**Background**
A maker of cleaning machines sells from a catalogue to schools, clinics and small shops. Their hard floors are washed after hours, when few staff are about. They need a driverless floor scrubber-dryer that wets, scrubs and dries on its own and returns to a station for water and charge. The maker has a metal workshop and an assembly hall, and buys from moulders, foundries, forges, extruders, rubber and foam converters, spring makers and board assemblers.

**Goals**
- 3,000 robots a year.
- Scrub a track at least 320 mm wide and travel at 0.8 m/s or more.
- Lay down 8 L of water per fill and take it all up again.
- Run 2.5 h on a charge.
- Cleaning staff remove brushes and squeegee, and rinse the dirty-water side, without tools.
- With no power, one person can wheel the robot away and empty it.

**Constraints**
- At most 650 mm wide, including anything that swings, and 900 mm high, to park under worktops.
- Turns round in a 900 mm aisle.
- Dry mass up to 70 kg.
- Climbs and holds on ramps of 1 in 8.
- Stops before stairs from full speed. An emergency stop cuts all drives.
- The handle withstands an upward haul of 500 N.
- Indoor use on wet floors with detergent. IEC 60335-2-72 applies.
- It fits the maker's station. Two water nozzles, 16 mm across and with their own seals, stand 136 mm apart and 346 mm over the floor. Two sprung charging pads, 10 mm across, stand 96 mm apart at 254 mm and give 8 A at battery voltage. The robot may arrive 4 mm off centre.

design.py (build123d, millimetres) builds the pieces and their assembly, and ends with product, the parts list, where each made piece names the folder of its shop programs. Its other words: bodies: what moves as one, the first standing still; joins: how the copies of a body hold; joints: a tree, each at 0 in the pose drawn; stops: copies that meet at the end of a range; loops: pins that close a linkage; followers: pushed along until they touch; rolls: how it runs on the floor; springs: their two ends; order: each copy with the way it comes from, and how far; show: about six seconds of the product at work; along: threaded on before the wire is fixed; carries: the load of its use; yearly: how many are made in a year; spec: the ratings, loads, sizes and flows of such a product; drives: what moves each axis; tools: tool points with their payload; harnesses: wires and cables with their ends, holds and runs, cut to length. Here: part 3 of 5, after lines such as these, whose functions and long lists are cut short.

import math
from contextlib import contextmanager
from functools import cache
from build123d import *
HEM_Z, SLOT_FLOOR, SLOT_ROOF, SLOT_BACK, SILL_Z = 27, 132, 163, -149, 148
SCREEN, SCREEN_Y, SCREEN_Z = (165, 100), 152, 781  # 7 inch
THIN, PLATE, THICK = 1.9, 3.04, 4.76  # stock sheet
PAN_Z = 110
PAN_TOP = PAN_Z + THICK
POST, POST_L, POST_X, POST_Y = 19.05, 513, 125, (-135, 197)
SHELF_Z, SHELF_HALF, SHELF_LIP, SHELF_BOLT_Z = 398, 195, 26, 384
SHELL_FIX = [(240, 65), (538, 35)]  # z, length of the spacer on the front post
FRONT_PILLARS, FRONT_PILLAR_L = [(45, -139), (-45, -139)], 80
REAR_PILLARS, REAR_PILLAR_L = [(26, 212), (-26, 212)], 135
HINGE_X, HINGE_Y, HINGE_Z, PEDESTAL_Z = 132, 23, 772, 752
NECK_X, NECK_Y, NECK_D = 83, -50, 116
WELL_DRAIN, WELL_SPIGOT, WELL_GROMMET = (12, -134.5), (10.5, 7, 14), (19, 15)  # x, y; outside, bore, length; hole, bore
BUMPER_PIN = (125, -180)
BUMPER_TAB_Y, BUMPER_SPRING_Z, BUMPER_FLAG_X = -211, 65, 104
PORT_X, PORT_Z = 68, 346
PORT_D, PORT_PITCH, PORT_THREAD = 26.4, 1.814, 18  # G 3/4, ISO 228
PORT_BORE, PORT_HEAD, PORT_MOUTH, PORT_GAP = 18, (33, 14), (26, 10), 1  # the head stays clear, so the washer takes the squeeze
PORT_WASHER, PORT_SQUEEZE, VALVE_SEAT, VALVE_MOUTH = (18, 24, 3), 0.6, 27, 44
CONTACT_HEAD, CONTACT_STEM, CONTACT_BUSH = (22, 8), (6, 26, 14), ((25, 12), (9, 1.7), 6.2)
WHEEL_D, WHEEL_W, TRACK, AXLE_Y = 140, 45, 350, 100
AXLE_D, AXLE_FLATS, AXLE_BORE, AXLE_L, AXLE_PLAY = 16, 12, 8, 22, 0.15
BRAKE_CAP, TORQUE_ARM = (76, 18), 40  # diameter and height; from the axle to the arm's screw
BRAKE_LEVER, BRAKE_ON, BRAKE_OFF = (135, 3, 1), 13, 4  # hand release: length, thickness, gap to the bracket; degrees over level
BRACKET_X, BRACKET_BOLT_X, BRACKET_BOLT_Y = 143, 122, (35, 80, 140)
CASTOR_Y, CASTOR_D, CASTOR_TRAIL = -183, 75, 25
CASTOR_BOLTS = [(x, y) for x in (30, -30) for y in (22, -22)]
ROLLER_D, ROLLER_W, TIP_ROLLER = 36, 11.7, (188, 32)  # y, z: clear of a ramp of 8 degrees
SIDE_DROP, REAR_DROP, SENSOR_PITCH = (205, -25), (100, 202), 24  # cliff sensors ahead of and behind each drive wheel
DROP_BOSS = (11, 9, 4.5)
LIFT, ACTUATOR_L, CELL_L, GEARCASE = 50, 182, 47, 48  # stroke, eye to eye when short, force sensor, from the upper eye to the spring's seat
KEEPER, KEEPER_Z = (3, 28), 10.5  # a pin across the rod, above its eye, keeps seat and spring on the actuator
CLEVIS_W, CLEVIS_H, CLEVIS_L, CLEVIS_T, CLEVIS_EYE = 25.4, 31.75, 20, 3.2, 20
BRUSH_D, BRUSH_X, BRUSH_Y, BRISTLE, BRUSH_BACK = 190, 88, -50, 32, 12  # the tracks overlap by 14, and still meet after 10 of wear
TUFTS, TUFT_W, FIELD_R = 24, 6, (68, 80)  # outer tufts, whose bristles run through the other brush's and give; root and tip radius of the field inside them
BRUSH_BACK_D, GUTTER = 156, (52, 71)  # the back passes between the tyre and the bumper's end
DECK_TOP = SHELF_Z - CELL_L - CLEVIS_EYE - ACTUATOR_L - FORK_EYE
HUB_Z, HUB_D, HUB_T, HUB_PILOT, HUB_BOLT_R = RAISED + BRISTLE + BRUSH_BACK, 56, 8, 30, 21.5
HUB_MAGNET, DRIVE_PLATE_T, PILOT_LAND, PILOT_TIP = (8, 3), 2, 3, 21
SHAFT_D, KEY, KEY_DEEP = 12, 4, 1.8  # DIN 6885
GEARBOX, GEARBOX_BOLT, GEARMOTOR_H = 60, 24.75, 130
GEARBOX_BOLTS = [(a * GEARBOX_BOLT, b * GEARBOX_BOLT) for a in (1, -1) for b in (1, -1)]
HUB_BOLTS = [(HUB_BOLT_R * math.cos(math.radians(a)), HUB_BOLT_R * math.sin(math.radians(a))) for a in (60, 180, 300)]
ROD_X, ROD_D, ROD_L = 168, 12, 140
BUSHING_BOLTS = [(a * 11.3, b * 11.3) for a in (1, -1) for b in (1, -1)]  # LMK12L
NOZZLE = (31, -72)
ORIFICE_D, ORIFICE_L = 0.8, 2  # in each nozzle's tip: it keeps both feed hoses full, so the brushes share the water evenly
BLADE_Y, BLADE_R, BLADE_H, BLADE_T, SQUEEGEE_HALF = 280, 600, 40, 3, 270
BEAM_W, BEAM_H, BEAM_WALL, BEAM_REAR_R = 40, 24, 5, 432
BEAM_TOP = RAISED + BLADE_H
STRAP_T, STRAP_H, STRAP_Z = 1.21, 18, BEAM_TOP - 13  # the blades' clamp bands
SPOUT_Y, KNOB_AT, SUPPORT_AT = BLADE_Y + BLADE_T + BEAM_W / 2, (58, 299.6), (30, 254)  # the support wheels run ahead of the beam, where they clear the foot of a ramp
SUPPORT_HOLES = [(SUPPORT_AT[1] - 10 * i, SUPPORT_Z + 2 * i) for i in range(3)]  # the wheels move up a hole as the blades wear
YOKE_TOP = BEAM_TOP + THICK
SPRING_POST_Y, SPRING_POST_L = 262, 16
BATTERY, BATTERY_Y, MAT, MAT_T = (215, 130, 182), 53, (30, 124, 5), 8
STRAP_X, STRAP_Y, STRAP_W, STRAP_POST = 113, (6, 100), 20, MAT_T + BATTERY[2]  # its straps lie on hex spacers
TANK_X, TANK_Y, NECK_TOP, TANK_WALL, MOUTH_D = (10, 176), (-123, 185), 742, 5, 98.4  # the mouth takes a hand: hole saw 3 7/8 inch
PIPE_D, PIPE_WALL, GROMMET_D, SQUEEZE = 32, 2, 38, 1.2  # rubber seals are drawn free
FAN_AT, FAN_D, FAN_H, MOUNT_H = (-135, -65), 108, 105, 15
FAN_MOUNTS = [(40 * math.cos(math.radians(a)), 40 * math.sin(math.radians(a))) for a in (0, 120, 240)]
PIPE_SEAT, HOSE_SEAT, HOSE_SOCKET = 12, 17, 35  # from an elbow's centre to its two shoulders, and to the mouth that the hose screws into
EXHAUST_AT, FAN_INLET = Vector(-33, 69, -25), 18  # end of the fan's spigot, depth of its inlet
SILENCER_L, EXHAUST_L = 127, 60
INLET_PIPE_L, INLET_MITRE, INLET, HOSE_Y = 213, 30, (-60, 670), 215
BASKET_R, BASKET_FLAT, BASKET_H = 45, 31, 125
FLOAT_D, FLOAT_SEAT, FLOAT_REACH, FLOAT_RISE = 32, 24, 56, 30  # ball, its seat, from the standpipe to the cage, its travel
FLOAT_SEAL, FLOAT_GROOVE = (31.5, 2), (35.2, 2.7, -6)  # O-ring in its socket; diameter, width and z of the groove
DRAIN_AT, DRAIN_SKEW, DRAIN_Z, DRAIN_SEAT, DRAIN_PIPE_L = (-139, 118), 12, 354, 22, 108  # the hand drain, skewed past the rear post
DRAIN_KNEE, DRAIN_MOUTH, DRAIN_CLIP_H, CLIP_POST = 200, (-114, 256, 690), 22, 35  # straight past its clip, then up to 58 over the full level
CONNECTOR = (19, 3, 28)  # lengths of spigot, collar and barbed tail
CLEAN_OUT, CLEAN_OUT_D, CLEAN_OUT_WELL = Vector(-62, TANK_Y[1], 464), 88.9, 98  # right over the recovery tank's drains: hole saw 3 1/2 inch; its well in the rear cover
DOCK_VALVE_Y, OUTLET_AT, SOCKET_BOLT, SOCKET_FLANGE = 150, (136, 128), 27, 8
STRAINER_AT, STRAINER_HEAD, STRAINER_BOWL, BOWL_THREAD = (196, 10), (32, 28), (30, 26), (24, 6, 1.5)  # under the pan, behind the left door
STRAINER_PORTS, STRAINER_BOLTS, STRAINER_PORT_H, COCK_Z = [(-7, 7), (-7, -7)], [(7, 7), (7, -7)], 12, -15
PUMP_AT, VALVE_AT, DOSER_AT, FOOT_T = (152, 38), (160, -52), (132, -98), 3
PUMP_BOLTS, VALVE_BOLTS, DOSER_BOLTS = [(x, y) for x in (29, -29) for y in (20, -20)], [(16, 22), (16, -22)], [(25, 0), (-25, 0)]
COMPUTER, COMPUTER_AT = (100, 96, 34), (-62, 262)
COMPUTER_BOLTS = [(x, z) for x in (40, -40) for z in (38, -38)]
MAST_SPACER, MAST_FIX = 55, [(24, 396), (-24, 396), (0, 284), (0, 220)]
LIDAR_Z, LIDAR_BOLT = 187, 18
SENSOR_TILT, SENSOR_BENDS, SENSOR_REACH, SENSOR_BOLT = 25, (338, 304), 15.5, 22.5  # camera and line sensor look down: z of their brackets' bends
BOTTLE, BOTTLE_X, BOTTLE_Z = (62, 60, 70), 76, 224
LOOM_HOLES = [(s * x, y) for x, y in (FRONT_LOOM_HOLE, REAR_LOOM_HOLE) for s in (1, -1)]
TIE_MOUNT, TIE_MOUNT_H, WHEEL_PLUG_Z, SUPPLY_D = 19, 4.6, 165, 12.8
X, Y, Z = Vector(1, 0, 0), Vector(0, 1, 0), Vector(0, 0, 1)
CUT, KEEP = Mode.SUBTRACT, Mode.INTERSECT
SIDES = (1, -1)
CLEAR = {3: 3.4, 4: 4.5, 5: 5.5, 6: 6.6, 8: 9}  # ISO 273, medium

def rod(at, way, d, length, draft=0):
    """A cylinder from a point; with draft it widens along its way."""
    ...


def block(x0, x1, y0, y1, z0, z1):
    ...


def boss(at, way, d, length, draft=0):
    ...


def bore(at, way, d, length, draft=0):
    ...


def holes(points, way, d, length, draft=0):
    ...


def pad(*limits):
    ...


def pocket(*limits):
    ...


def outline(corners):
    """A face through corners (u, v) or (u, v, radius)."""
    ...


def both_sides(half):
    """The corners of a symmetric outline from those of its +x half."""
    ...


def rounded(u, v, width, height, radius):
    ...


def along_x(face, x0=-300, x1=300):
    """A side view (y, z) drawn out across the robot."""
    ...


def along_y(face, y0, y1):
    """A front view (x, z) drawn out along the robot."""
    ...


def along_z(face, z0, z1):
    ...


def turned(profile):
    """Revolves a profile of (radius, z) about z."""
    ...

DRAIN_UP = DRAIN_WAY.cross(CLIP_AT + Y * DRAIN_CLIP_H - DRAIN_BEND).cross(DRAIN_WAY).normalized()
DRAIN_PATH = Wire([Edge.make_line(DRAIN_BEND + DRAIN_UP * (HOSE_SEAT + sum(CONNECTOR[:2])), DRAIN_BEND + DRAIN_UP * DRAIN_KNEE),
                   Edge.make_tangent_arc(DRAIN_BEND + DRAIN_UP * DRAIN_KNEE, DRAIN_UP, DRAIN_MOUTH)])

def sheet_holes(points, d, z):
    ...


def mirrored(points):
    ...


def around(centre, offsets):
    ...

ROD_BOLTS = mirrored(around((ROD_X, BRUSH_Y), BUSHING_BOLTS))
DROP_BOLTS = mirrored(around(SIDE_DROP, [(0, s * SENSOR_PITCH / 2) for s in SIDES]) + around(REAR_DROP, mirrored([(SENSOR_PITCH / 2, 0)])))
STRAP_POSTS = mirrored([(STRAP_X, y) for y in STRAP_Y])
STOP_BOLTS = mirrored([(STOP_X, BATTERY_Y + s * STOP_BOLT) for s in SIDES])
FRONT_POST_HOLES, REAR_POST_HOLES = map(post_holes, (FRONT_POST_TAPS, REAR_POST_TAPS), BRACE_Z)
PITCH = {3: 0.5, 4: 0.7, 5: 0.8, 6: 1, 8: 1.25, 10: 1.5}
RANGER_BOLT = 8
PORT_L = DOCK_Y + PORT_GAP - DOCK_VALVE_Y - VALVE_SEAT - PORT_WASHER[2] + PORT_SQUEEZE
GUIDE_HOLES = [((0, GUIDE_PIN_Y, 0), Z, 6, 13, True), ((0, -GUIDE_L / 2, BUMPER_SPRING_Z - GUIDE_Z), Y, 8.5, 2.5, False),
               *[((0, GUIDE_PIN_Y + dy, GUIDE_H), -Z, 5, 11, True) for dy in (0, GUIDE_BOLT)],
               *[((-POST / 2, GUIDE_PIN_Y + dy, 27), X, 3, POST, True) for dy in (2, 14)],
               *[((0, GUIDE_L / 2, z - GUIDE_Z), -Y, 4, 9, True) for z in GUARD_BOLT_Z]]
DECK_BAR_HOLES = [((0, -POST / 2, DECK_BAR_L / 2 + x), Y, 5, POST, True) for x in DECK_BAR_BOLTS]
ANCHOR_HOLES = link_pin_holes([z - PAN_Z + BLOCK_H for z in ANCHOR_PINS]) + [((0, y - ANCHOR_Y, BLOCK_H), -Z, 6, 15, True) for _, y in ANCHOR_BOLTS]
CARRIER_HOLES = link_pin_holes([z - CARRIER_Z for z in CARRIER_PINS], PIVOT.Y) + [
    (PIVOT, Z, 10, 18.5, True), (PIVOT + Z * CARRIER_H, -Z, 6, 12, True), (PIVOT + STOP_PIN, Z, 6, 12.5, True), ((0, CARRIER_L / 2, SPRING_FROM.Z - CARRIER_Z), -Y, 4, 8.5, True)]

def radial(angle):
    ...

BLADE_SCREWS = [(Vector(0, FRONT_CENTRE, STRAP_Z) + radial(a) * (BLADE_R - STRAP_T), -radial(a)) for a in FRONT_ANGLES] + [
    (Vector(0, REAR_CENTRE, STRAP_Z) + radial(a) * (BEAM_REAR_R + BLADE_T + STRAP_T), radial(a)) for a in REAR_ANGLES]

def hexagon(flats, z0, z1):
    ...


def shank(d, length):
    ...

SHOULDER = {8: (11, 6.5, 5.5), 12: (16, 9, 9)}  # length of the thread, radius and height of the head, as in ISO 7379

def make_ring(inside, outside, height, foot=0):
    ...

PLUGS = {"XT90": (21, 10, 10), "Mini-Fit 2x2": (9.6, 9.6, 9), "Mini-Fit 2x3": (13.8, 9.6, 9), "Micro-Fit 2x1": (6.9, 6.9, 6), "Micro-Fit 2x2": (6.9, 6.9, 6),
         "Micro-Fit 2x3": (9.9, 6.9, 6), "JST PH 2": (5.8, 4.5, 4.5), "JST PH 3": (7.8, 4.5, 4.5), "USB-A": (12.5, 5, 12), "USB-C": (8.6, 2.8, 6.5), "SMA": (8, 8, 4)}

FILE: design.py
SOCKETS = {  # kind, middle of the mouth, way out and row of pins, in the unit's own frame
    "Hub stator": [("lead", (0, 0, -AXLE_L), -Z, X)],
    "Gearmotor": [("Mini-Fit 2x3", (0, 0, GEARMOTOR_H), Z, X)],
    "Actuator": [("Micro-Fit 2x3", (-18, 15, -31), -X, Y)],
    "Force sensor": [("JST PH 3", (19, 0, -CELL_L / 2), X, Y)],
    "Nozzle": [("fitting", (0, 0, 20), Z, X)],
    "Hose tail": [("fitting", (0, 0, 5 + WELL_SPIGOT[2]), Z, X)],
    "Battery": [("XT90", (48, BATTERY[1] / 2, 105), Y, X), ("Micro-Fit 2x2", (-64, BATTERY[1] / 2, 95), Y, X)],
    "Fan": [("Mini-Fit 2x3", (40, 0, -78), X, Z)],
    "Dock valve": [("Micro-Fit 2x1", (0, 12, -112), -Z, X)],
    "Tank outlet": [("fitting", (0, 0, -30), -Z, X)],
    "Strainer": [("fitting", (x, y, STRAINER_PORT_H), Z, X) for x, y in STRAINER_PORTS],
    "Pump": [("Micro-Fit 2x1", (-24, -17, 24), -X, Y), ("fitting", (0, -20, 48), Z, X), ("fitting", (0, 20, 48), Z, X)],
    "Solenoid valve": [("Micro-Fit 2x1", (-23, 8, 16), -X, Y), ("fitting", (12, -6, 42), Z, X), ("fitting", (-8, 4, 42), Z, X),
                       ("fitting", (-23, -8, 36), -X, Y), ("fitting", (-23, -8, 26), -X, Y)],
    "Dosing pump": [("Micro-Fit 2x1", (-13, 0, 24), -X, Z), ("fitting", (-16, 0, 52), -X, Y), ("fitting", (0, 0, 58), Z, X)],
    "Detergent bottle": [("fitting", (0, 0, BOTTLE[2] + 14), Z, X)],
    "Inlet elbow": [("fitting", (0, -HOSE_SOCKET, 0), -Y, X)],
    "Hose cuff": [("fitting", Z.rotate(Axis.X, 45) * HOSE_SOCKET, Z.rotate(Axis.X, 45), X)],
    "Level probe": [("JST PH 3", (0, 0, 10), Z, X)],
    "Computer": [("Micro-Fit 2x2", (42, COMPUTER[1] / 2, 22), Y, X), *[("USB-A", (x, y, COMPUTER[2]), Z, X) for x, y in [(-20, -30), (-14, 10), (2, -16), (-36, -4)]],
                 *[("SMA", (x, y, COMPUTER[2]), Z, X) for x, y in [(-42, 36), (-28, 36)]], ("USB-A", (0, COMPUTER[1] / 2, 28), Y, X)],
    "Lidar": [("USB-C", (-27, 2, 22), -X, Z)],
    "Depth camera": [("USB-C", (-32, 0, 9), -X, Y)],
    "Line sensor": [("USB-C", (-32, 0, 9), -X, Z)],
    "Ranger": [("JST PH 3", (12, 0, 14), X, Y)],
    "Drop sensor": [("JST PH 3", (0, 0, -DROP_BOSS[2]), -Z, X)],
    "Bumper sensor": [("JST PH 3", (0, -7, 15.5), Y, X)],
    "Breaker": [("ferrule", (2, 12, -23), Y, X), ("ferrule", (2, -12, -12), -Y, X)],
    "Stop button": [("Micro-Fit 2x2", (0, 0, -32), -Z, X)],
    "Aerial": [("lead", (0, 0, -14), -Z, X)],
    "Screen": [("USB-C", (0, -20, -16), -Z, X), ("JST PH 2", (66, -12, -16), -Z, Y)],
    "Speaker": [("lead", (0, 0, -14), -Z, Y)],
}


def sockets(name):
    """Sinks the unit's sockets and hose ports into it."""
    for kind, at, out, row in SOCKETS[name]:
        if kind in PLUGS:
            width, height, depth = (size + 0.3 for size in PLUGS[kind])
            add(Solid.extrude(Plane(at, x_dir=row, z_dir=out) * Face.make_rect(width, height), out * -depth), mode=CUT)
            for offset, d in {"XT90": [(-5.5, 4.5), (5.5, 4.5)], "SMA": [(0, 6.35)]}.get(kind, []):
                boss(Vector(at) + row * offset, -out, d, depth)
        elif kind == "fitting":
            bore(at, -out, 4, 6)


HUB_GAP = TRACK / 2 - WHEEL_W / 2 - BRACKET_X - THICK


def make_hub_stator():
    """z = 0 is the axle's shoulder, z points outward; the brake sits on the axle's outer end."""
    brake, top = BRAKE_CAP[0] / 2 - 4, HUB_GAP + WHEEL_W + BRAKE_CAP[1] - 3
    _, lever, gap = BRAKE_LEVER
    with BuildPart() as stator:
        turned([(AXLE_BORE / 2, -AXLE_L), (AXLE_D / 2, -AXLE_L), (AXLE_D / 2, 0), (10, 0), (10, HUB_GAP + 8), (50, HUB_GAP + 8), (50, HUB_GAP + 37), (10, HUB_GAP + 37),
                (10, HUB_GAP + 42), (brake, HUB_GAP + 42), (brake, top), (0, top), (0, 2 - AXLE_L), (AXLE_BORE / 2, 2 - AXLE_L)])
        add([block(s * AXLE_FLATS / 2, s * 10, -10, 10, -AXLE_L, 0) for s in SIDES], mode=CUT)
        add([make_ring(AXLE_D, 28, gap - 0.05), make_ring(AXLE_D, 28, 0.5, gap + lever + 0.05)])  # the release lever turns between these
    return stator.part


def make_brake_lever():
    """Trodden down, it cams the hub's brake open without power and stays in its detent; the hub's drive is then locked out."""
    length, t, gap = BRAKE_LEVER
    with BuildPart() as lever:
        add(along_z(outline([(-22, -22, 18), (length + 7, -7, 6), (length + 7, 7, 6), (-22, 22, 18)]), gap, gap + t))
        boss((length, 0, gap + t), Z, 12, 18)
        bore((0, 0, 0), Z, 20.1, gap + t)
    return lever.part


def make_hub_wheel():
    a, b, r = HUB_GAP, HUB_GAP + WHEEL_W, WHEEL_D / 2
    cap_r, top = BRAKE_CAP[0] / 2, b + BRAKE_CAP[1]
    with BuildPart() as wheel:
        turned([(10.05, a), (54, a), (56, a + 1), (r, a + 1, 7), (r, b - 1, 7), (56, b - 1), (54, b), (cap_r, b), (cap_r, top, 3), (0, top), (0, top - 2.5),
                (cap_r - 3.5, top - 2.5), (cap_r - 3.5, a + 41.5), (10.05, a + 41.5), (10.05, a + 37.1), (50.5, a + 37.1), (50.5, a + 7.9), (10.05, a + 7.9)])
    return wheel.part


def make_castor_plate():
    """z = 0 is its top."""
    with BuildPart() as plate:
        add(along_z(rounded(0, 0, 76, 60, 6), -3, 0))
        turned([(0, -3), (22, -3), (22, -9), (6, -9), (6, -15.2), (12, -15.2), (12, -18), (0, -18)])
        sheet_holes(CASTOR_BOLTS, CLEAR[6], -3)
    return plate.part


CASTOR_AXLE = (0, CASTOR_TRAIL, CASTOR_D / 2 - PAN_Z)


def make_castor_fork():
    _, y, z = CASTOR_AXLE
    with BuildPart() as fork:
        boss((0, 0, -15.1), Z, 46, 6)
        add([along_x(outline([(-15, -13), (15, -13), (y + 10, z + 10, 10), (y + 10, z - 10, 8), (y - 10, z - 10, 8)]), x, x + 2.5) for x in (-16, 13.5)])
        boss((-18, y, z), X, 8, 36)
        bore((0, 0, -16), Z, 12.1, 8)
    return fork.part


def make_castor_wheel():
    half = [(4.05, 13.3), (10, 13.3), (12, 9), (27, 9), (29, 12), (CASTOR_D / 2, 12, 7)]
    with BuildPart() as wheel:
        turned(half + [(p[0], -p[1], *p[2:]) for p in half[::-1]])
    return wheel.part


def make_gearmotor():
    """z = 0 is the gearbox's face."""
    with BuildPart() as motor:
        add(along_z(rounded(0, 0, GEARBOX, GEARBOX, 4), 0, 46))
        boss((0, 0, 46), Z, 58, GEARMOTOR_H - 46)
        boss((0, 0, 0), -Z, 26, 2.5)
        holes([(x, y, 0) for x, y in GEARBOX_BOLTS], Z, 5, 12)
        bore((0, 0, -3), Z, 15.1, 25)
        bore((0, 0, 9.9), Z, 30.2, 8.2)
        sockets("Gearmotor")
    return motor.part


def make_gearmotor_shaft():
    shoulder = HUB_Z + HUB_T - DECK_TOP
    end = shoulder - HUB_T - BRUSH_BACK + 0.5
    with BuildPart() as shaft:
        turned([(0, end + 13), (2.5, end + 13), (2.5, end), (5.4, end), (SHAFT_D / 2 - 0.01, end + 0.6), (SHAFT_D / 2 - 0.01, shoulder), (7.5, shoulder), (7.5, 10), (15, 10), (15, 18), (0, 18)])
        pad(4, SHAFT_D / 2 + 1.5, -KEY / 2 + 0.01, KEY / 2 - 0.01, end + 2, shoulder - 1)  # its key
    return shaft.part


def make_brush():
    """z = 0 is the top of its back; a gutter leads the water through to the bristles."""
    r, back, foot, (inner, outer) = BRUSH_D / 2, BRUSH_BACK_D / 2, -BRUSH_BACK - BRISTLE, GUTTER
    root, tip = FIELD_R
    with BuildPart() as brush:
        turned([(HUB_PILOT / 2, -DRIVE_PLATE_T), (33, -DRIVE_PLATE_T), (33, 0), (inner, 0), (inner + 3, -6), (outer, -6), (outer, 0), (back - 1, 0),
                (back, -BRUSH_BACK), (root, -BRUSH_BACK), (tip, foot), (40, foot), (42, -BRUSH_BACK), (HUB_PILOT / 2, -BRUSH_BACK)])
        tuft = along_y(outline([(root - 2, -BRUSH_BACK), (back - 3, -BRUSH_BACK), (r, foot), (tip - 2, foot)]), -TUFT_W / 2, TUFT_W / 2)
        add([Rot(0, 0, (k + 0.25) * 360 / TUFTS) * tuft for k in range(TUFTS)])
        holes([(x, y, 0) for x, y in HUB_BOLTS], -Z, 9, 7)
        holes([radial(60 * k) * (outer - 3.5) for k in range(6)], -Z, 9, -foot)  # in the gutter's floor, at its outer wall, where the spinning water gathers
        add([Rot(0, 0, 30 * k + 11) * block(-100, 100, -1.5, 1.5, foot, -BRUSH_BACK - 1) for k in range(6)], mode=CUT)
    return brush.part

def make_drive_plate():
    with BuildPart() as plate:
        add(make_ring(HUB_PILOT, 66, DRIVE_PLATE_T, -DRIVE_PLATE_T))
        holes([(x, y, 0) for x, y in HUB_BOLTS], -Z, 9, DRIVE_PLATE_T)
    return plate.part


def make_linear_bushing():
    with BuildPart() as bushing:
        add(along_z(rounded(0, 0, 32, 32, 4), 0, 6))
        boss((0, 0, 0), Z, 21, 57)
        bore((0, 0, 0), Z, ROD_D + 0.04, 57)
        sheet_holes(BUSHING_BOLTS, CLEAR[4], 0)
    return bushing.part


def make_guide_rod():
    r = ROD_D / 2
    with BuildPart() as shaft:
        turned([(0, 15), (3, 15), (3, 0), (r, 0), (r, ROD_L - 1), (r - 1, ROD_L), (0, ROD_L)])
    return shaft.part


PISTON_Z = LIFT + 42 - ACTUATOR_L


def make_actuator():
    """z = 0 is its upper eye, whose pin lies along x; the motor stands toward +y."""
    with BuildPart() as case:
        add(along_x(outline([(-9, 9, 8), (9, 9, 8), (9, -14), (-9, -14)]), -9.3, 9.3))
        add(along_z(rounded(0, 17, 36, 70, 17), -GEARCASE, -14))
        boss((0, 0, -GEARCASE), -Z, 26, ACTUATOR_L - GEARCASE - 24)
        boss((0, 35, -GEARCASE), -Z, 32, 72)
        bore((-10, 0, 0), X, 6.1, 20)
        bore((0, 0, PISTON_Z), -Z, 21, 12 + LIFT)
        bore((0, 0, PISTON_Z), -Z, 18.1, 80)
        sockets("Actuator")
    return case.part


def make_actuator_rod():
    with BuildPart() as ram:
        turned([(0, PISTON_Z), (10.4, PISTON_Z), (10.4, PISTON_Z - 12), (9, PISTON_Z - 12), (9, -ACTUATOR_L - 8), (8, -ACTUATOR_L - 9), (0, -ACTUATOR_L - 9)])
        bore((-10, 0, -ACTUATOR_L), X, 6.1, 20)
        bore((0, -10, KEEPER_Z - ACTUATOR_L), Y, KEEPER[0], 20)
    return ram.part


def make_force_sensor():
    with BuildPart() as cell:
        pad(-19, 19, -7, 7, -CELL_L, 0)
        add([block(-19, 10, -7, 7, -15, -13), block(-10, 19, -7, 7, 13 - CELL_L, 15 - CELL_L)], mode=CUT)
        holes([(0, 0, 0), (0, 0, 13 - CELL_L)], -Z, 6, 13)
        sockets("Force sensor")
    return cell.part


def make_nozzle():
    with BuildPart() as nozzle:
        add(hexagon(12, 0, 8))
        boss((0, 0, 8), Z, 11.5, 12)
        boss((0, 0, 0), -Z, 6, 7)
        bore((0, 0, -7), Z, ORIFICE_D, ORIFICE_L)
        bore((0, 0, ORIFICE_L - 7), Z, 3, 27 - ORIFICE_L)
    return nozzle.part


def make_hose_tail():
    outside, inside, length = WELL_SPIGOT
    with BuildPart() as tail:
        add(hexagon(13, 0, 5))
        boss((0, 0, 5), Z, outside, length)
        boss((0, 0, 0), -Z, 10, 10)
        bore((0, 0, -10), Z, inside, length + 15)
    return tail.part


def make_battery():
    with BuildPart() as pack:
        Box(*BATTERY, align=(Align.CENTER, Align.CENTER, Align.MIN))
        fillet(pack.edges().filter_by(Axis.Y), 5)
        sockets("Battery")
    return pack.part


def make_fan():
    """z = 0 is its inlet face."""
    with BuildPart() as fan:
        turned([(0, 0), (FAN_D / 2, 0, 5), (FAN_D / 2, -48, 5), (40, -48), (40, -FAN_H, 6), (0, -FAN_H)])
        boss(EXHAUST_AT, -Y, PIPE_D, EXHAUST_AT.Y)
        bore(EXHAUST_AT, -Y, 26, 30)
        bore((0, 0, 0), -Z, GROMMET_D, TANK_WALL)
        bore((0, 0, -TANK_WALL), -Z, GROMMET_D + 6, FAN_INLET - TANK_WALL)
        bore((0, 0, -FAN_INLET), -Z, 26, 12)  # the standpipe stands on the shoulder round its eye
        holes([(x, y, 0) for x, y in FAN_MOUNTS], -Z, 4, 10)
        sockets("Fan")
    return fan.part


def make_fan_mount():
    with BuildPart() as bobbin:
        turned(shank(4, 8) + [(7.5, 0), (7.5, MOUNT_H), (2, MOUNT_H), (2, MOUNT_H - 8), (0, MOUNT_H - 8)])
    return bobbin.part


def make_silencer():
    """z = 0 is the end of its upper spigot."""
    r, foot = PIPE_D / 2, -SILENCER_L
    with BuildPart() as can:
        turned([(13, 0), (r - 1.5, 0), (r, -3), (r, -20), (25, -26), (25, foot + 22), (r, foot + 16), (r, foot + 1), (r - 1, foot), (13, foot)])
    return can.part


def tank_socket(depth):
    """A body under the shelf, its flange, and the spigot that the tank drops on to."""
    add(along_z(rounded(0, 0, 66, 42, 12), -SOCKET_FLANGE, 0))
    turned([(0, -depth), (20, -depth), (20, 0), (PIPE_D / 2, 0), (PIPE_D / 2, 13), (PIPE_D / 2 - 1.5, 15), (12, 15), (12, -20), (0, -20)])
    holes([(s * SOCKET_BOLT, 0, 0) for s in SIDES], -Z, CLEAR[4], SOCKET_FLANGE)


def make_dock_valve():
    z = PORT_Z - SHELF_Z
    with BuildPart() as valve:
        tank_socket(72)
        boss((0, 0, z), Y, 36, VALVE_MOUTH)
        add(along_z(rounded(0, 0, 44, 44, 6), -112, -72))
        bore((0, VALVE_SEAT, z), Y, PORT_D, VALVE_MOUTH - VALVE_SEAT)
        bore((0, 0, z), Y, PORT_BORE, VALVE_SEAT)
        bore((0, 0, z - 10), Z, 20, -z)
        sockets("Dock valve")
    return valve.part


def make_tank_outlet():
    with BuildPart() as outlet:
        tank_socket(30)
        bore((0, 0, 0), -Z, 6, 30)
    return outlet.part


def make_strainer():
    """z = 0 is the top of its head; the water passes the cock first, then the mesh in the bowl."""
    (width, height), (d, deep, _) = STRAINER_HEAD, BOWL_THREAD
    with BuildPart() as strainer:
        add(along_z(rounded(0, 0, width, width, 13), -height, 0))
        add([rod((x, y, 0), Z, 11, STRAINER_PORT_H) for x, y in STRAINER_PORTS])
        holes([(x, y, 0) for x, y in STRAINER_BOLTS], -Z, 4, 9)
        bore((0, 0, -height), Z, d, deep + 1)
        bore((width / 2, 0, COCK_Z), -X, 8.1, 12.1)
        bore((width / 2 - 7.95, 0, COCK_Z), -X, 10.1, 4.1)
        sockets("Strainer")
    return strainer.part


def make_strainer_bowl():
    (outside, height), (d, deep, _) = STRAINER_BOWL, BOWL_THREAD
    with BuildPart() as bowl:
        turned([(0, -height), (outside / 2, -height, 4), (outside / 2, 0), (d / 2, 0), (d / 2, deep), (d / 2 - 2, deep), (d / 2 - 2, 3 - height), (0, 3 - height)])
        add(make_ring(14, 15, height + deep - 3, 3 - height))  # the mesh
    return bowl.part


def make_strainer_cock():
    with BuildPart() as cock:
        turned([(0, -12), (5, -12), (5, -8), (4, -8), (4, 0.1), (6, 0.1), (6, 3), (0, 3)])
        pad(-2, 2, -8, 8, 3, 13)
    return cock.part


def make_clean_out_plug():
    """z = 0 is under its flange; the wing nut swells the rubber ring in the hole."""
    r = (CLEAN_OUT_D + SQUEEZE) / 2
    with BuildPart() as plug:
        turned([(0, -12), (r - 2, -12), (r, -9), (r, 0), (r + 2.5, 0), (r + 2.5, 3), (9, 3), (8, 14), (0, 14)])
        add(along_y(outline(both_sides([(8, 4), (26, 14, 3), (26, 26, 5), (6, 14)])), -2.5, 2.5))
    return plug.part


def make_drain_outlet():
    z = DRAIN_Z - SHELF_Z
    with BuildPart() as outlet:
        tank_socket(20 - z)
        boss((0, 0, z), Y, 38, DRAIN_SEAT + 20)
        bore((0, DRAIN_SEAT, z), Y, PIPE_D + 0.1, 20)
        bore((0, 0, z), Y, 26, DRAIN_SEAT)
        bore((0, 0, z - 12), Z, 23, -z)
    return outlet.part


def make_hose_connector():
    """z = 0 is the end of its beaded spigot."""
    r, (spigot, collar, tail) = PIPE_D / 2, CONNECTOR
    end = spigot + collar + tail
    barbs = [p for z in (end - 14, end - 7) for p in [(13.2, z), (14, z)]]
    with BuildPart() as connector:
        turned([(13, 0), (r - 1, 0), (r + 0.5, 3), (r, 4), (r, spigot), (r + 2, spigot), (r + 2, spigot + collar), (13.2, spigot + collar), *barbs, (12.6, end), (11, end), (11, spigot)])
    return connector.part


def make_drain_hose():
    with BuildPart() as hose:
        with BuildSketch(Plane(DRAIN_PATH @ 0, z_dir=DRAIN_UP)):
            Circle(PIPE_D / 2)
            Circle(13, mode=CUT)
        sweep(path=DRAIN_PATH)
    return hose.part


def make_drain_plug():
    with BuildPart() as plug:
        turned([(0, -16), (12, -16), (13.3, -12), (13.3, 0), (18, 0), (18, 5, 2), (0, 5)])
        pad(-12, 12, -2, 2, 5, 17)
        add(make_ring(PIPE_D + 0.6, PIPE_D + 5, 4, -22))  # its tether and the ring that stays on the hose
        add(along_y(outline([(17, 3), (29, 3, 7), (29, -21, 7), (17, -21), (17, -19), (27, -19, 5), (27, 1, 5), (17, 1)]), -3, 3))
    return plug.part


def make_pipe_clip():
    """z = 0 is its foot; the hose lies along x."""
    r = PIPE_D / 2
    with BuildPart() as clip:
        pad(-7, 7, -8, 8, 0, 8)
        boss((-7, 0, DRAIN_CLIP_H), X, PIPE_D + 5, 14)
        bore((-7, 0, DRAIN_CLIP_H), X, PIPE_D, 14)
        pocket(-7, 7, 2 - r, r - 2, DRAIN_CLIP_H, 50)
        bore((0, 0, 0), Z, CLEAR[5], 3)
        bore((0, 0, 2.5), Z, 10.5, 10)
    return clip.part


def make_hose_clip(d):
    with BuildPart() as clip:
        add(make_ring(d, d + 1.4, 9, -4.5))
        pad(d / 2 + 0.3, d / 2 + 8, -9, 9, -4.5, 4.5)
    return clip.part


def unit(width, depth, height, bolts, d=4, radius=4):
    """The case of a unit that stands on z = 0, with tapped holes in that face."""
    add(along_z(rounded(0, 0, width, depth, radius), 0, height))
    holes([(x, y, 0) for x, y in bolts], Z, d, 9)


def footed(width, depth, height, bolts):
    """The case of a unit whose foot is screwed on from the case's side."""
    xs, ys = zip(*bolts)
    add(along_z(rounded(0, 0, width, depth, 4), 0, height))
    add(along_z(rounded((min(xs) + max(xs)) / 2, 0, max(xs) - min(xs) + 11, max(ys) - min(ys) + 11, 4), 0, FOOT_T))
    holes([(x, y, 0) for x, y in bolts], Z, CLEAR[4], FOOT_T)


def make_pump():
    with BuildPart() as pump:
        footed(48, 60, 48, PUMP_BOLTS)
        boss((0, 30, 25), Y, 36, 36)
        sockets("Pump")
    return pump.part


def make_solenoid_valve():
    with BuildPart() as valve:
        footed(46, 34, 42, VALVE_BOLTS)
        sockets("Solenoid valve")
    return valve.part


def make_dosing_pump():
    with BuildPart() as pump:
        footed(40, 32, 12, DOSER_BOLTS)
        turned([(0, 12), (13, 12), (13, 40), (16, 40), (16, 58), (0, 58)])
        sockets("Dosing pump")
    return pump.part


FLOAT_REST = Vector(0, FLOAT_REACH, -math.sqrt(FLOAT_D ** 2 - FLOAT_SEAT ** 2) / 2 - FLOAT_RISE)


def make_float_valve():
    """A return bend that pushes on to the standpipe, whose end is z = 0. The cage hangs under the seat, so rising water shuts it."""
    cage, floor = FLOAT_D / 2 + 0.3, FLOAT_REST.Z - FLOAT_D / 2
    groove_d, groove_width, groove_z = FLOAT_GROOVE
    with BuildPart() as valve:
        add(along_z(rounded(0, FLOAT_REACH / 2, 38, FLOAT_REACH + 38, 18.5), 0, 17))
        add(along_z(rounded(0, FLOAT_REACH / 2, 34, FLOAT_REACH + 34, 16.5), 2, 15), mode=CUT)
        turned([(PIPE_D / 2 + 1, -12), (19, -12), (19, 0), (PIPE_D / 2 + 0.15, 0), (PIPE_D / 2 + 0.15, -11)])
        bore((0, 0, groove_z - groove_width / 2), Z, groove_d, groove_width)
        boss((0, FLOAT_REACH, 0), -Z, 37, 2 - floor)
        bore((0, FLOAT_REACH, 0), -Z, 2 * cage, -floor)
        add([Pos(0, FLOAT_REACH) * Rot(0, 0, 60 * k) * block(-25, 25, -5, 5, floor, -3) for k in range(3)], mode=CUT)
        bore((0, FLOAT_REACH, 0), Z, FLOAT_SEAT, 2)
        bore((0, 0, 0), Z, PIPE_D - 2 * PIPE_WALL, 2)
    return valve.part


def make_float_ball():
    with BuildPart() as ball:
        Sphere(FLOAT_D / 2)
    return ball.part


def make_debris_basket():
    """Its flat, closed side screens the float valve from spray, and passes it only with the window toward the inlet."""
    r, collar, x, z = BASKET_R, MOUTH_D / 2 - 0.2, INLET[0] + NECK_X, INLET[1] - NECK_TOP
    with BuildPart() as basket:
        turned([(0, -BASKET_H), (r, -BASKET_H), (r, -9), (collar, -5), (collar, 0), (collar + 3, 0), (collar + 3, 1), (0, 1)])
        pocket(-60, -BASKET_FLAT, -60, 60, -BASKET_H, -12)
        add(rod((0, 0, 1 - BASKET_H), Z, 2 * r - 2, BASKET_H) - block(-60, 1 - BASKET_FLAT, -60, 60, -BASKET_H, -11), mode=CUT)
        pocket(x - 17, x + 17, 10, 60, z - 19, z + 19)
        add([block(-22, 22, y - 1, y + 1, -BASKET_H, 2 - BASKET_H) for y in range(-30, 31, 6)], mode=CUT)
    return basket.part


def elbow(angle, socket, seat, hose_seat):
    """A socket for 32 pipe about -z, and one for 32 hose or pipe that leans by the angle toward -y."""
    way = Z.rotate(Axis.X, angle)
    with BuildPart() as fitting:
        Sphere(21)
        boss((0, 0, 0), -Z, 38, socket)
        boss((0, 0, 0), way, 38.2, HOSE_SOCKET)
        Sphere(14, mode=CUT)
        bore((0, 0, 0), way, 26, HOSE_SOCKET)
        bore((0, 0, 0), -Z, 27, socket)
        bore((0, 0, -PIPE_SEAT), -Z, seat, socket)
        bore(way * HOSE_SEAT, way, hose_seat, HOSE_SOCKET)
    return fitting.part


def make_hose_cuff():
    return elbow(45, 30, PIPE_D - SQUEEZE, PIPE_D)


def make_inlet_elbow():
    return elbow(90, 26, PIPE_D + 0.1, PIPE_D)


def make_exhaust_elbow():
    return elbow(90, 26, PIPE_D + 0.1, PIPE_D + 0.1)


def make_rubber_elbow():
    return elbow(90, 28, PIPE_D - 0.8, PIPE_D - 0.8)


def make_level_probe():
    with BuildPart() as probe:
        turned([(0, -14), (5, -9), (9, -8), (9, 0), (11, 0), (11, 3), (7, 3), (7, 10), (0, 10)])
        sockets("Level probe")
    return probe.part


def make_computer():
    with BuildPart() as case:
        unit(*COMPUTER, COMPUTER_BOLTS)
        add([block(x, x + 3, -50, 50, COMPUTER[2] - 9, COMPUTER[2]) for x in range(22, 45, 6)], mode=CUT)
        sockets("Computer")
    return case.part


def make_lidar():
    """z = 0 is its back; the scanning head hangs below, in the slot."""
    with BuildPart() as lidar:
        unit(54, 36, 53, [(s * LIDAR_BOLT, 0) for s in SIDES])
        boss((0, -18, 27.5), -Y, 46, LIDAR_Z - 18 - SLOT_FLOOR - 3)
        sockets("Lidar")
    return lidar.part


def sensor(name, width, height, depth, pitch, lenses):
    with BuildPart() as case:
        unit(width, height, depth, [(s * pitch, 0) for s in SIDES], 3)
        holes([(x, 0, depth - 1) for x in lenses], Z, 8, 1)
        sockets(name)
    return case.part


def make_depth_camera():
    return sensor("Depth camera", 64, 26, 16, SENSOR_BOLT, (-19, 0, 19))


def make_line_sensor():
    return sensor("Line sensor", 64, 16, 18, SENSOR_BOLT, (-18, 18))


def make_ranger():
    return sensor("Ranger", 24, 22, 28, RANGER_BOLT, (-5, 5))


def make_drop_sensor():
    width, length, high = DROP_BOSS
    with BuildPart() as case:
        add(along_z(rounded(0, 0, 12, SENSOR_PITCH + 8, 3), 0, 3))
        pad(-6, 6, -8, 8, 3, 18)
        add(along_z(rounded(0, 0, width, length, 1), -high, 0))
        sheet_holes([(0, s * SENSOR_PITCH / 2) for s in SIDES], CLEAR[3], 0)
        sockets("Drop sensor")
    return case.part


def make_bumper_sensor():
    """A slotted light barrier; z = 0 lies on the guide block, y runs with the bumper's flag."""
    gap = BUMPER_PIN[0] - POST / 2 - BUMPER_FLAG_X
    with BuildPart() as fork:
        pad(-5, 5, -13, 19, 0, 3)
        pad(-18, 18, -13, -7, 0, gap + 8)
        add([block(s * 7, s * 18, -13, -7, gap - 2.5, gap + 2.5) for s in SIDES], mode=CUT)
        sheet_holes([(0, 2), (0, 14)], CLEAR[3], 0)
        sockets("Bumper sensor")
    return fork.part


def make_breaker():
    """z = 0 is the panel's inner face."""
    with BuildPart() as breaker:
        pad(-20, 20, -12, 12, -30, 0)
        turned([(0, 0), (6, 0), (6, 10), (4.5, 10), (4.5, 19, 1), (0, 19)])
    return breaker.part


def make_stop_button():
    with BuildPart() as button:
        turned([(0, -32), (10, -32), (10, -16), (11, -16), (11, 0), (15, 0), (15, 5), (19, 7), (20, 16, 3), (0, 17)])
        sockets("Stop button")
    return button.part


def make_aerial():
    with BuildPart() as aerial:
        turned([(0, -14), (6, -14), (6, 0), (9.5, 0), (9.5, 4), (8, 6), (8, 11), (14, 14), (14, 18, 2), (0, 18)])
    return aerial.part


def make_screen():
    with BuildPart() as screen:
        add(along_z(rounded(0, 0, *SCREEN, 6), 0, 3))
        add(along_z(rounded(0, 0, SCREEN[0] - 14, SCREEN[1] - 14, 3), -16, 0))
        sockets("Screen")
    return screen.part


def make_speaker():
    with BuildPart() as speaker:
        turned([(0, -14), (11, -14), (11, -8), (20, -3), (20, 0), (16, 0), (6, -3), (0, -2)])
    return speaker.part


def make_hinge_foot():
    """The hinge's axis is x."""
    foot = PEDESTAL_Z - HINGE_Z
    with BuildPart() as hinge:
        pad(-14, 14, -8, 4, foot, foot + 9)
        pad(-5, 5, -2.5, 2.5, foot, 0)
        boss((-5, 0, 0), X, 9, 10)
        boss((-14, 0, 0), X, 4, 28)
        holes([(dx, -2, foot) for dx in (-9, 9)], Z, 4, 9)
    return hinge.part


def make_hinge_leaf():
    with BuildPart() as hinge:
        pad(-14, 14, -21, -8, -7, -5)
        for x in (-14, 5.05):
            add(along_x(outline([(-11, -7), (-8, -7), (-1, -3), (-3, 2), (-11, -5)]), x, x + 8.95))
            boss((x, 0, 0), X, 9, 8.95)
        bore((-14, 0, 0), X, 4.02, 28)
        holes([(dx, -16, -7) for dx in (-9, 9)], Z, 3.2, 2)
    return hinge.part


def make_detergent_bottle():
    with BuildPart() as bottle:
        Box(*BOTTLE, align=(Align.CENTER, Align.CENTER, Align.MIN))
        fillet(bottle.edges(), 6)
        boss((0, 0, BOTTLE[2]), Z, 28, 14)
        sockets("Detergent bottle")
    return bottle.part


# ================================================================ parts list
def made(name, material, finish, **words):
    return {name: {"folder": name.lower().replace(" ", "_").replace("-", "_"), "material": material, "finish": finish, **words}}


def bought(name, sold_as, material, finish, grams, *threads):
    return {name: {"bought": sold_as, "material": material, "finish": finish, "grams": grams, **({"threads": list(threads)} if threads else {})}}


def thread(d, start, way, length, male=False, pitch=None):
    return {"male": male, "d": d, "pitch": pitch or PITCH[d], "from": list(Vector(start)), "to": list(Vector(start) + way * length)}


def taps(d, points, z, length, way=Z):
    return [thread(d, (x, y, z), way, length) for x, y in points]


def tapped(hole_list):
    return [thread(d, mouth, way, depth) for mouth, way, d, depth, tap in hole_list if tap]


def bracket_threads(side):
    return [thread(6, (side * BRACKET_X, y, z), X * side, THICK) for y, z in [TIP_ROLLER, (AXLE_Y + TORQUE_ARM, WHEEL_D / 2)]]


WHITE, BLACK, TEAL, DARK, POWDER = "#ecebe8 plastic", "#0d100f plastic", "#10222c plastic", "#23262b plastic", "#1b1c1e paint"
COVER, STEEL, INOX, BAR, SHEET, ACETAL, EPDM = "PC-ABS", "mild steel S235", "stainless steel 304", "aluminium 6061-T6", "aluminium 5052-H32", "acetal (POM)", "rubber EPDM"
HUB_MOTOR = "hub servo motor 140 mm, PU tyre, 24 V 120 W, 8.5 Nm, with encoder, CANopen drive and spring-applied brake 10 Nm, released by 24 V 8 W or by a latching hand lever"
GEARMOTOR = "brushless gear motor 24 V 100 W, 15:1, 200 rpm, with driver: PWM, tacho and direction"
ACTUATOR = "lead screw linear actuator 24 V 20 W, 500 N, stroke 50, self-locking, with end switches and potentiometer, rod cross-drilled 3"
BRUSH = "disc scrubbing brush 190 mm, flared nylon bristles on a 156 back, with a steel plate for a magnetic hub"
CASTOR, HINGE = "swivel plate castor 75 mm, PU wheel, 60 kg", "torque hinge 0.3 Nm"
FLOAT = "ball float shut-off with return bend and demister sock, push-on, 32 mm, thick-walled PP ball 32 x 6"
STRAINER = "bowl strainer 80 mesh with shut-off cock, push-in ports 8 and 6 mm"

PIECES = {
    **made("Front shell", COVER, WHITE), **made("Hatch", COVER, WHITE), **made("Base cover", COVER, WHITE), **made("Rear cover", COVER, WHITE),
    **made("Left panel", COVER, TEAL), **made("Right panel", COVER, TEAL), **made("Band", COVER, BLACK),
    **made("Left door", COVER, WHITE), **made("Right door", COVER, WHITE),
    **made("Top cover", COVER, "#3a403e plastic"), **made("Lid", COVER, "#3a403e plastic"),
    **made("Handle", COVER, WHITE), **made("Handle liner", "PA6-GF30", DARK), **made("Left inset", "PC", BLACK), **made("Right inset", "PC", BLACK),
    **made("Bumper", "PP", "#161a26 plastic"), **made("Light strip", "PC", "#8fd0ff plastic"),
    **made("Ranger window", "acrylic", BLACK), **made("Camera window", "acrylic", BLACK), **made("Line window", "acrylic", BLACK),  # clear to infrared
    **made("Pan", STEEL, POWDER, threads=taps(4, ROD_BOLTS, PAN_TOP, THICK, -Z) + taps(3, DROP_BOLTS, PAN_TOP, THICK, -Z)
           + taps(5, STRAP_POSTS + STOP_BOLTS, PAN_TOP, THICK, -Z) + taps(10, [WELL_DRAIN], PAN_TOP, THICK, -Z)),
    **made("Left wheel bracket", STEEL, POWDER, threads=bracket_threads(1)), **made("Right wheel bracket", STEEL, POWDER, threads=bracket_threads(-1)),
    **made("Front post", BAR, "aluminium", threads=tapped(FRONT_POST_HOLES)),
    **made("Rear post", BAR, "aluminium", threads=tapped(REAR_POST_HOLES)),
    **made("Shelf", STEEL, POWDER), **made("Top ring", STEEL, POWDER), **made("Battery strap", STEEL, POWDER), **made("Dock panel", STEEL, POWDER),
    **made("Electronics box", SHEET, POWDER), **made("Sensor mast", SHEET, POWDER), **made("Sensor bracket", SHEET, POWDER), **made("Drop bracket", SHEET, POWDER),
    **made("Brace", STEEL, POWDER), **made("Handle plate", STEEL, POWDER), **made("Battery stop", STEEL, POWDER), **made("Torque arm", STEEL, "zinc steel"),
    **made("Splash guard", INOX, "stainless steel"), **made("Fan plate", STEEL, POWDER), **made("Diffuser", "PVC", DARK), **made("Exhaust filter", "foam", "black rubber"),
    **made("Battery mat", "foam", "black rubber"), **made("Neck seal", "foam", "black rubber"), **made("Tank pad", EPDM, "black rubber"),
    **made("Contact", "brass C360", "nickel", threads=[thread(6, (0, 0, -CONTACT_STEM[1]), Z, CONTACT_STEM[2], True)]),
    **made("Contact bush", ACETAL, BLACK), **made("Water port", ACETAL, BLACK, threads=[thread(PORT_D, (0, 0, -PORT_L), Z, PORT_THREAD, True, PORT_PITCH)]),
    **made("Bumper guide", BAR, "aluminium", threads=tapped(GUIDE_HOLES)),
    **made("Deck plate", INOX, "stainless steel", threads=taps(6, mirrored([NOZZLE]), DECK_TOP, PLATE, -Z)),
    **made("Brush hub", BAR, "aluminium", threads=taps(5, HUB_BOLTS, HUB_T, HUB_T, -Z)), **made("Clevis", BAR, "aluminium"),
    **made("Deck bar", BAR, "aluminium", threads=tapped(DECK_BAR_HOLES)), **made("Spring seat", ACETAL, BLACK),
    **made("Link anchor", BAR, "aluminium", threads=tapped(ANCHOR_HOLES)), **made("Carrier", BAR, "aluminium", threads=tapped(CARRIER_HOLES)),
    **made("Link", INOX, "stainless steel"), **made("Swing hub", INOX, "stainless steel"), **made("Lift fork", INOX, "stainless steel"),
    **made("Yoke", INOX, "stainless steel", threads=taps(4, [(0, SPRING_POST_Y)], YOKE_TOP, THICK, -Z) + [
        thread(6, (s * SUPPORT_AT[0], y, z), X * -s, THICK) for s in SIDES for y, z in SUPPORT_HOLES]),
    **made("Squeegee beam", "aluminium A380", "#3d3a40 paint", threads=taps(8, mirrored([KNOB_AT]), BEAM_TOP, 12, -Z) + [
        thread(4, p - out * (STRAP_T + BLADE_T), -out, BEAM_WALL) for p, out in BLADE_SCREWS]),
    **made("Front blade", "rubber NR", "#4a4248 rubber"), **made("Rear blade", "rubber NR", "#4a4248 rubber"),
    **made("Front clamp band", INOX, "#4a4650 paint"), **made("Rear clamp band", INOX, "#4a4650 paint"), **made("Roller", ACETAL, DARK),
    **made("Clean tank", "HDPE", "#c9dbe6 plastic"), **made("Recovery tank", "HDPE", "#70767a plastic"), **made("Tank cap", EPDM, "black rubber"),
    **made("Standpipe", "PVC", "grey plastic"), **made("Inlet pipe", "PVC", "grey plastic"), **made("Exhaust pipe", "PVC", "grey plastic"), **made("Drain pipe", "PVC", "grey plastic"),
    **made("Bumper spring", INOX, "stainless steel"), **made("Centring spring", INOX, "stainless steel"), **made("Lift spring", INOX, "stainless steel"),
    **made("Main board", "FR4", "green"), **made("Light board", "FR4", "white"),

    **bought("Hub stator", HUB_MOTOR, "steel", "steel", 2100, thread(AXLE_D, (0, 0, -AXLE_L), Z, 13, True, 1.5)),
    **bought("Hub wheel", HUB_MOTOR, "aluminium", "#303236 rubber", 1500), **bought("Brake lever", HUB_MOTOR, INOX, "#34363a paint", 115),
    **bought("Castor plate", CASTOR, INOX, "stainless steel", 140), **bought("Castor fork", CASTOR, INOX, "stainless steel", 160),
    **bought("Castor wheel", CASTOR, "PA6", "#55585c plastic", 110),
    **bought("Gearmotor", GEARMOTOR, "aluminium", "#34363a paint", 1450, *taps(5, GEARBOX_BOLTS, 0, 12)),
    **bought("Gearmotor shaft", GEARMOTOR, INOX, "stainless steel", 85, thread(5, (0, 0, HUB_Z - BRUSH_BACK - DECK_TOP + 0.5), Z, 13)),
    **bought("Brush", BRUSH, "PP", "#d8d8d0 plastic", 380), **bought("Drive plate", BRUSH, "stainless steel 430", "stainless steel", 39),
    **bought("Linear bushing", "flanged linear ball bushing LMK12LUU, stainless, sealed at both ends", INOX, "stainless steel", 110),
    **bought("Guide rod", "hardened and ground linear shaft 12 g6 x 140, one end tapped M6", "stainless steel 420", "stainless steel", 120, thread(6, (0, 0, 0), Z, 15)),
    **bought("Actuator", ACTUATOR, "aluminium", "aluminium", 520), **bought("Actuator rod", ACTUATOR, INOX, "stainless steel", 90),
    **bought("Force sensor", "S-type load cell 50 kg, M6, with amplifier 5 V", "aluminium", "aluminium", 70, thread(6, (0, 0, 0), -Z, 13), thread(6, (0, 0, -CELL_L), Z, 13)),
    **bought("Nozzle", f"push-in fitting 6 mm, M6, with fixed orifice {ORIFICE_D} mm", INOX, "stainless steel", 9, thread(6, (0, 0, 0), -Z, 7, True)),
    **bought("Hose tail", "screw-in hose tail 10 mm, M10", INOX, "stainless steel", 12, thread(10, (0, 0, 0), -Z, 10, True)),
    **bought("Battery", "LiFePO4 battery pack 25.6 V 40 Ah, with protection BMS, thermistor, 40 A fuse, and a charge-counting gauge on CAN", "ABS", "#27496d plastic", 8500),
    **bought("Fan", "brushless bypass suction fan 24 V 250 W, 15 kPa, with driver", "aluminium", "#8d9094 paint", 1250, *taps(4, FAN_MOUNTS, 0, 10, -Z)),
    **bought("Fan mount", "vibration isolator bobbin 15 x 15, M4 male and female", "steel", "black rubber", 8, thread(4, (0, 0, 0), -Z, 8, True), thread(4, (0, 0, MOUNT_H), -Z, 8)),
    **bought("Silencer", "in-line exhaust silencer, 32 mm", "PVC", DARK, 130),
    **bought("Rubber elbow", "flexible pipe elbow 90 degrees, 32 mm", EPDM, "black rubber", 42), **bought("Hose clip", "worm-drive hose clip DIN 3017, 25 to 40 x 9", INOX, "stainless steel", 16),
    **bought("Exhaust elbow", "solvent-weld pipe elbow 90 degrees, 32 mm", "PVC", "grey plastic", 38),
    **bought("Drain outlet", "flanged tank outlet elbow, 32 mm", "PVC", "grey plastic", 80),
    **bought("Hose connector", "hose connector, 32 mm spigot to 26 mm barbed tail", "PP", DARK, 12), **bought("Cuff clip", "worm-drive hose clip DIN 3017, 23 to 35 x 9", INOX, "stainless steel", 15),
    **bought("Drain hose", "stretch drain hose 32 x 26, 0.3 to 1 m, with cuffs", "TPE", DARK, 90), **bought("Drain plug", "drain hose plug 26 mm with tether", EPDM, "black rubber", 18),
    **bought("Clean-out plug", "expanding pipe plug 3 1/2 inch with wing nut", EPDM, "black rubber", 120),
    **bought("Pipe clip", "snap-in pipe clip 32 mm", "PP", DARK, 5),
    **bought("Dock valve", "motorised angle ball valve DN20, 24 V 5 W, two wires, shuts when switched off", "PA6", "#3c4048 plastic", 290,
             thread(PORT_D, (0, VALVE_MOUTH, PORT_Z - SHELF_Z), -Y, VALVE_MOUTH - VALVE_SEAT, pitch=PORT_PITCH)),
    **bought("Port washer", "hose washer for G 3/4, 18 x 24 x 3", EPDM, "black rubber", 1),
    **bought("Tank outlet", "flanged tank outlet, 32 mm spigot to 8 mm push-in", "PP", "#c8ccd0 plastic", 45),
    **bought("Strainer", STRAINER, "PP", DARK, 28, *taps(4, STRAINER_BOLTS, 0, 9, -Z), thread(BOWL_THREAD[0], (0, 0, -STRAINER_HEAD[1]), Z, BOWL_THREAD[1] + 1, pitch=BOWL_THREAD[2])),
    **bought("Strainer bowl", STRAINER, "PP", "#c8ccd0 plastic", 12, thread(BOWL_THREAD[0], (0, 0, 0), Z, BOWL_THREAD[1], True, BOWL_THREAD[2])),
    **bought("Strainer cock", STRAINER, "PP", "#2f62a8 plastic", 2),
    **bought("Pump", "diaphragm water pump 24 V 10 W, 0.4 L/min", "PP", DARK, 260),
    **bought("Solenoid valve", "solenoid manifold valve 24 V 5 W, normally closed", "PA6", "#3c4048 plastic", 120),
    **bought("Dosing pump", "peristaltic dosing pump 24 V 4 W", "PA6", "#2f62a8 plastic", 110),
    **bought("Detergent bottle", "HDPE bottle 250 ml with dip tube cap", "HDPE", "#e6e6dc plastic", 30),
    **bought("Float valve", FLOAT, "PP", "#d9b526 plastic", 35), **bought("Float ball", FLOAT, "PP", "#e6e6dc plastic", 12),
    **bought("Debris basket", "stainless mesh strainer basket 90 x 125", INOX, "stainless steel", 110),
    **bought("Hose cuff", "push-on rubber hose cuff 45 degrees, 32 mm", EPDM, "black rubber", 38), **bought("Inlet elbow", "hose elbow 90 degrees, 32 mm", "PVC", DARK, 38),
    **bought("Tank grommet", "pipe-to-tank seal 32 mm, 38 hole", EPDM, "black rubber", 6),
    **bought("Pan grommet", "cable grommet 21 mm, 26 hole, 5 mm sheet", EPDM, "black rubber", 3),
    **bought("Ring grommet", "cable grommet 21 mm, 26 hole, 2 mm sheet", EPDM, "black rubber", 3),
    **bought("Hose grommet", "cable grommet 15 mm, 19 hole, 2 mm sheet", EPDM, "black rubber", 2),
    **bought("Loom seal", "split cable sealing insert 21 mm, for 6 to 7 mm", EPDM, "black rubber", 3),
    **bought("Lead seal", "split cable sealing insert 21 mm, for 2.5 to 3.5 mm", EPDM, "black rubber", 3),
    **bought("Band seal", "self-adhesive closed-cell EPDM foam tape 6 x 1.6, 690 long", "foam", "black rubber", 2),
    **bought("Spring pin", "slotted spring pin ISO 8752 3 x 28", "stainless spring steel 301", "stainless steel", 1),
    **bought("Tape pad", "double-sided acrylic foam tape, 12 mm dot", "foam", "grey rubber", 0.1),
    **bought("Tie mount", "self-adhesive cable tie mount 19 x 19", "PA6", "#d8d8d0 plastic", 1),
    **bought("Level probe", "optical liquid level sensor 5 V in a push-in seal", EPDM, "black rubber", 10),
    **bought("Computer", "fanless navigation computer 24 V 20 W, with inertial unit, Wi-Fi and 4G", "aluminium", "#4a4d52 paint", 620, *taps(4, COMPUTER_BOLTS, 0, 9)),
    **bought("Lidar", "2D lidar 25 m, USB 5 V 2 W", "PC", BLACK, 190, *taps(4, mirrored([(LIDAR_BOLT, 0)]), 0, 9)),
    **bought("Depth camera", "infrared depth camera, USB 5 V 2.5 W", "aluminium", DARK, 75, *taps(3, mirrored([(SENSOR_BOLT, 0)]), 0, 9)),
    **bought("Line sensor", "line laser floor sensor, USB 5 V 1 W", "aluminium", DARK, 35, *taps(3, mirrored([(SENSOR_BOLT, 0)]), 0, 9)),
    **bought("Ranger", "time-of-flight distance sensor 5 V 0.2 W", "PC", BLACK, 14, *taps(3, mirrored([(RANGER_BOLT, 0)]), 0, 9)),
    **bought("Drop sensor", "time-of-flight cliff sensor 5 V 0.1 W, sealed face", "PC", BLACK, 6),
    **bought("Bumper sensor", "slotted photo-interrupter 5 V 0.1 W", "PC", BLACK, 6),
    **bought("Breaker", "two-pole main switch and circuit breaker 35 A 32 V DC, screw terminals", "PA6", BLACK, 80, thread(12, (0, 0, 0), Z, 10, True, 1)),
    **bought("Stop button", "emergency stop button 22 mm, latching, two break contacts 24 V 3 A", "PA6", "#a0524e plastic", 40, thread(22, (0, 0, 0), -Z, 16, True, 1)),
    **bought("Aerial", "stud-mount aerial, Wi-Fi and 4G, M12", "ABS", BLACK, 18, thread(12, (0, 0, 0), -Z, 14, True, 1)),
    **bought("Screen", "touch screen 7 inch 1024 x 600, USB-C 5 V 3 W", "glass", "#07090c plastic", 280),
    **bought("Speaker", "speaker 40 mm, 4 ohm 3 W", "steel", DARK, 30),
    **bought("Hinge foot", HINGE, "zinc", "zinc steel", 36, *taps(4, [(-9, -2), (9, -2)], PEDESTAL_Z - HINGE_Z, 9)), **bought("Hinge leaf", HINGE, "zinc", "zinc steel", 14),
    **bought("Knob", "star knob DIN 6336, 32 mm, M8 x 16 stainless", "PA6", DARK, 22, thread(8, (0, 0, 0), -Z, 16, True)),
    **bought("Clevis pin", "clevis pin 6 x 29 with groove, hardened and zinc plated", "steel", "zinc steel", 8),
    **bought("Spring post", "spring anchor post M4 x 16", INOX, "stainless steel", 4, thread(4, (0, 0, 0), -Z, 7, True)),
    **bought("Link bush", "flanged polymer plain bearing 8 x 10 x 4.5", ACETAL, "#d8c98a plastic", 1),
    **bought("Swing bush", "flanged polymer plain bearing 12 x 14 x 7", ACETAL, "#d8c98a plastic", 1),
    **bought("Panel nut M12", "panel nut M12 x 1", "brass", "nickel", 2, thread(12, (0, 0, 0), Z, 3, pitch=1)),

    **bought("Panel nut M22", "panel nut M22 x 1", "brass", "nickel", 6, thread(22, (0, 0, 0), Z, 4, pitch=1)),
    "Axle nut": {"bought": "ISO4035 M16x1.5"}, "Lock nut": {"bought": "ISO7040 M6", "material": INOX}, "Contact nut": {"bought": "ISO4035 M6", "material": "brass"},
    "Nylon washer": {"bought": "NYLON M6"}, "Sealing washer": {"bought": "NYLON M5"}, "E-clip": {"bought": "DIN6799 5", "material": INOX}, "Jam nut": {"bought": "ISO4035 M6", "material": INOX},
    "O-ring": {"bought": "ORING 31.5x2", "material": EPDM}, "Magnet": {"bought": "MAGNET 10x3"}, "Insert": {"bought": "INSERT M5x10"}, "Standoff": {"bought": "STANDOFF M3x10"},
    "Hub magnet": {"bought": "MAGNET 8x3"}, "Drive stud": {"bought": "ISO4762 M5x8", "material": INOX},
    **bought("Hub washer", "wide washer ISO 7094 M5", INOX, "stainless steel", 4),
    **{f"Clinch nut M{d}": {"bought": f"CLINCH M{d}"} for d in (3, 4, 5, 6)},
}
for size, shoulder, grams in [(8, 4, 9), (8, 6, 10), (8, 12, 12), (12, 20, 43)]:
    PIECES |= bought(f"Shoulder screw {size}x{shoulder}", f"socket shoulder screw {size} x {shoulder}, M{size - 2}", INOX, "stainless steel", grams,
                     thread(size - 2, (0, 0, 0), -Z, SHOULDER[size][0], True))
for reach in sorted({SHELL_FIX[0][1], SHELL_FIX[1][1], MAST_SPACER, FRONT_PILLAR_L, REAR_PILLAR_L, STRAP_POST}):
    PIECES |= bought(f"Spacer {reach}", f"hex spacer M5 x {reach}, male and female", "steel", "zinc steel", round(0.42 * reach),
                     thread(5, (0, 0, 0), -Z, 10, True), thread(5, (0, 0, reach), -Z, 12))

# ================================================================ places, bodies and joins, in the order of assembly
# Machine screws that bear on PC-ABS have a dry nylon patch, since liquid thread locker cracks that plastic
PLACES, BODIES, JOINS, BENCH, TIES = {}, {"frame": []}, [], [[]], {}
HOME = Location()


def on(point, up=Z, across=None):
    """The place whose z points along up."""
    return Plane(Vector(point), x_dir=across or (Y if abs(up.X) > 0.9 else X if abs(up.X) < 1e-9 else Z.cross(up)), z_dir=up).location


def place(name, places, body="frame"):
    known = PLACES.setdefault(name, [])
    names = [f"{name}-{len(known) + i + 1}" for i in range(len(places))]
    known += places
    BODIES.setdefault(body, []).extend(names)
    return names


def step(names, way=None, travel=40, **words):
    BENCH[-1].append({"put": names, **({"from": list(way), "travel": travel} if way else {}), **words})
    return names


def fit(name, places, way=None, travel=40, body="frame", join=None, **words):
    """Puts copies of a piece in, from one side; join: (the other copy, the kind)."""
    names = step(place(name, places, body), way, travel, **words)
    JOINS.extend([copy, *join] for copy in names if join)
    return names


def screws(kind, d, length, points, up, body="frame", travel=None, join=None):
    size = f"{d}x{length}" if kind == "Tapping" else f"M{d}x{length}"
    standard = {"Cap": "ISO4762", "Button": "ISO7380", "Tapping": "TAPPING"}[kind]
    PIECES[f"{kind} screw {size}"] = {"bought": f"{standard} {size}", **({} if kind == "Cap" else {"material": INOX})}
    return fit(f"{kind} screw {size}", [on(p, up) for p in points], up, travel or length + 2, body, join)


def clinch(d, points, up, sheet):
    return fit(f"Clinch nut M{d}", [on(p, up) for p in points], up, 6, join=(sheet, "press"))


def tie_mounts(owner, up, along, seats):
    """seats: by the tie's name, the point on the owner's face and the loom's diameter."""
    mounts = fit("Tie mount", [on(point, up, along) for point, _ in seats.values()], up, 6, join=(owner, "glue"))
    for mount, (name, (point, d)) in zip(mounts, seats.items()):
        TIES[name] = {"tie": mount, "at": list(Vector(point) + up * (TIE_MOUNT_H + d / 2)), "along": list(along)}


def at_z(points, z):
    return [(x, y, z) for x, y in points]


def at_y(points, y):
    return [(x, y, z) for x, z in points]


@contextmanager
def aside(name, way=None, travel=40, **words):
    """A group that is built on the bench and then put in as one."""
    BENCH.append([])
    yield
    steps = BENCH.pop()
    BENCH[-1].append({"group": name, "steps": steps})
    step(["@" + name], way, travel, **words)


def clevis_pin(eye, body, *onward):
    fit("Clevis pin", [on(eye + X * CLEVIS_W / 2, X)], body=body, path=[[30, 0, 0], *onward])
    fit("E-clip", [on(eye - X * (CLEVIS_W / 2 + 0.22), -X, -Y)], Y, 12, body)


def rubber_elbow(name, centre, away, onward, pipe_end):
    """With its two clips it is pushed on to a pipe that points along away; its other socket opens onward."""
    with aside(name, away, 20):
        fitting = fit("Rubber elbow", [on(centre, away, away.cross(onward))], join=(pipe_end, "press"))[0]
        for way, reach, screw_side in [(-away, 23.7, away.cross(onward)), (onward, 28, away)]:
            fit("Hose clip", [on(centre + way * reach, way, screw_side)], way, 14, join=(fitting, "clamp"))
    return fitting


HANDS = [("left", 1), ("right", -1)]

# the pan, upside down: castor, sensors, bumper guides
fit("Pan", [HOME])
clinch(6, at_z(around((0, CASTOR_Y), CASTOR_BOLTS), PAN_TOP), Z, "Pan-1")
fit("Pan grommet", [on(p, -Z) for p in at_z(LOOM_HOLES, PAN_TOP)], Z, 10, join=("Pan-1", "snap"))
fit("Hose tail", [on((*WELL_DRAIN, PAN_TOP))], Z, 14)
tie_mounts("Pan-1", -Z, Y, {f"{hand} pan": ((s * 82, -158, PAN_Z), 4.6) for hand, s in HANDS})
CASTOR_AT = Vector(0, CASTOR_Y, PAN_Z)
step(place("Castor plate", [on(CASTOR_AT)]) + place("Castor fork", [on(CASTOR_AT)], "castor fork")
     + place("Castor wheel", [on(CASTOR_AT + CASTOR_AXLE, X)], "castor wheel"), -Z)
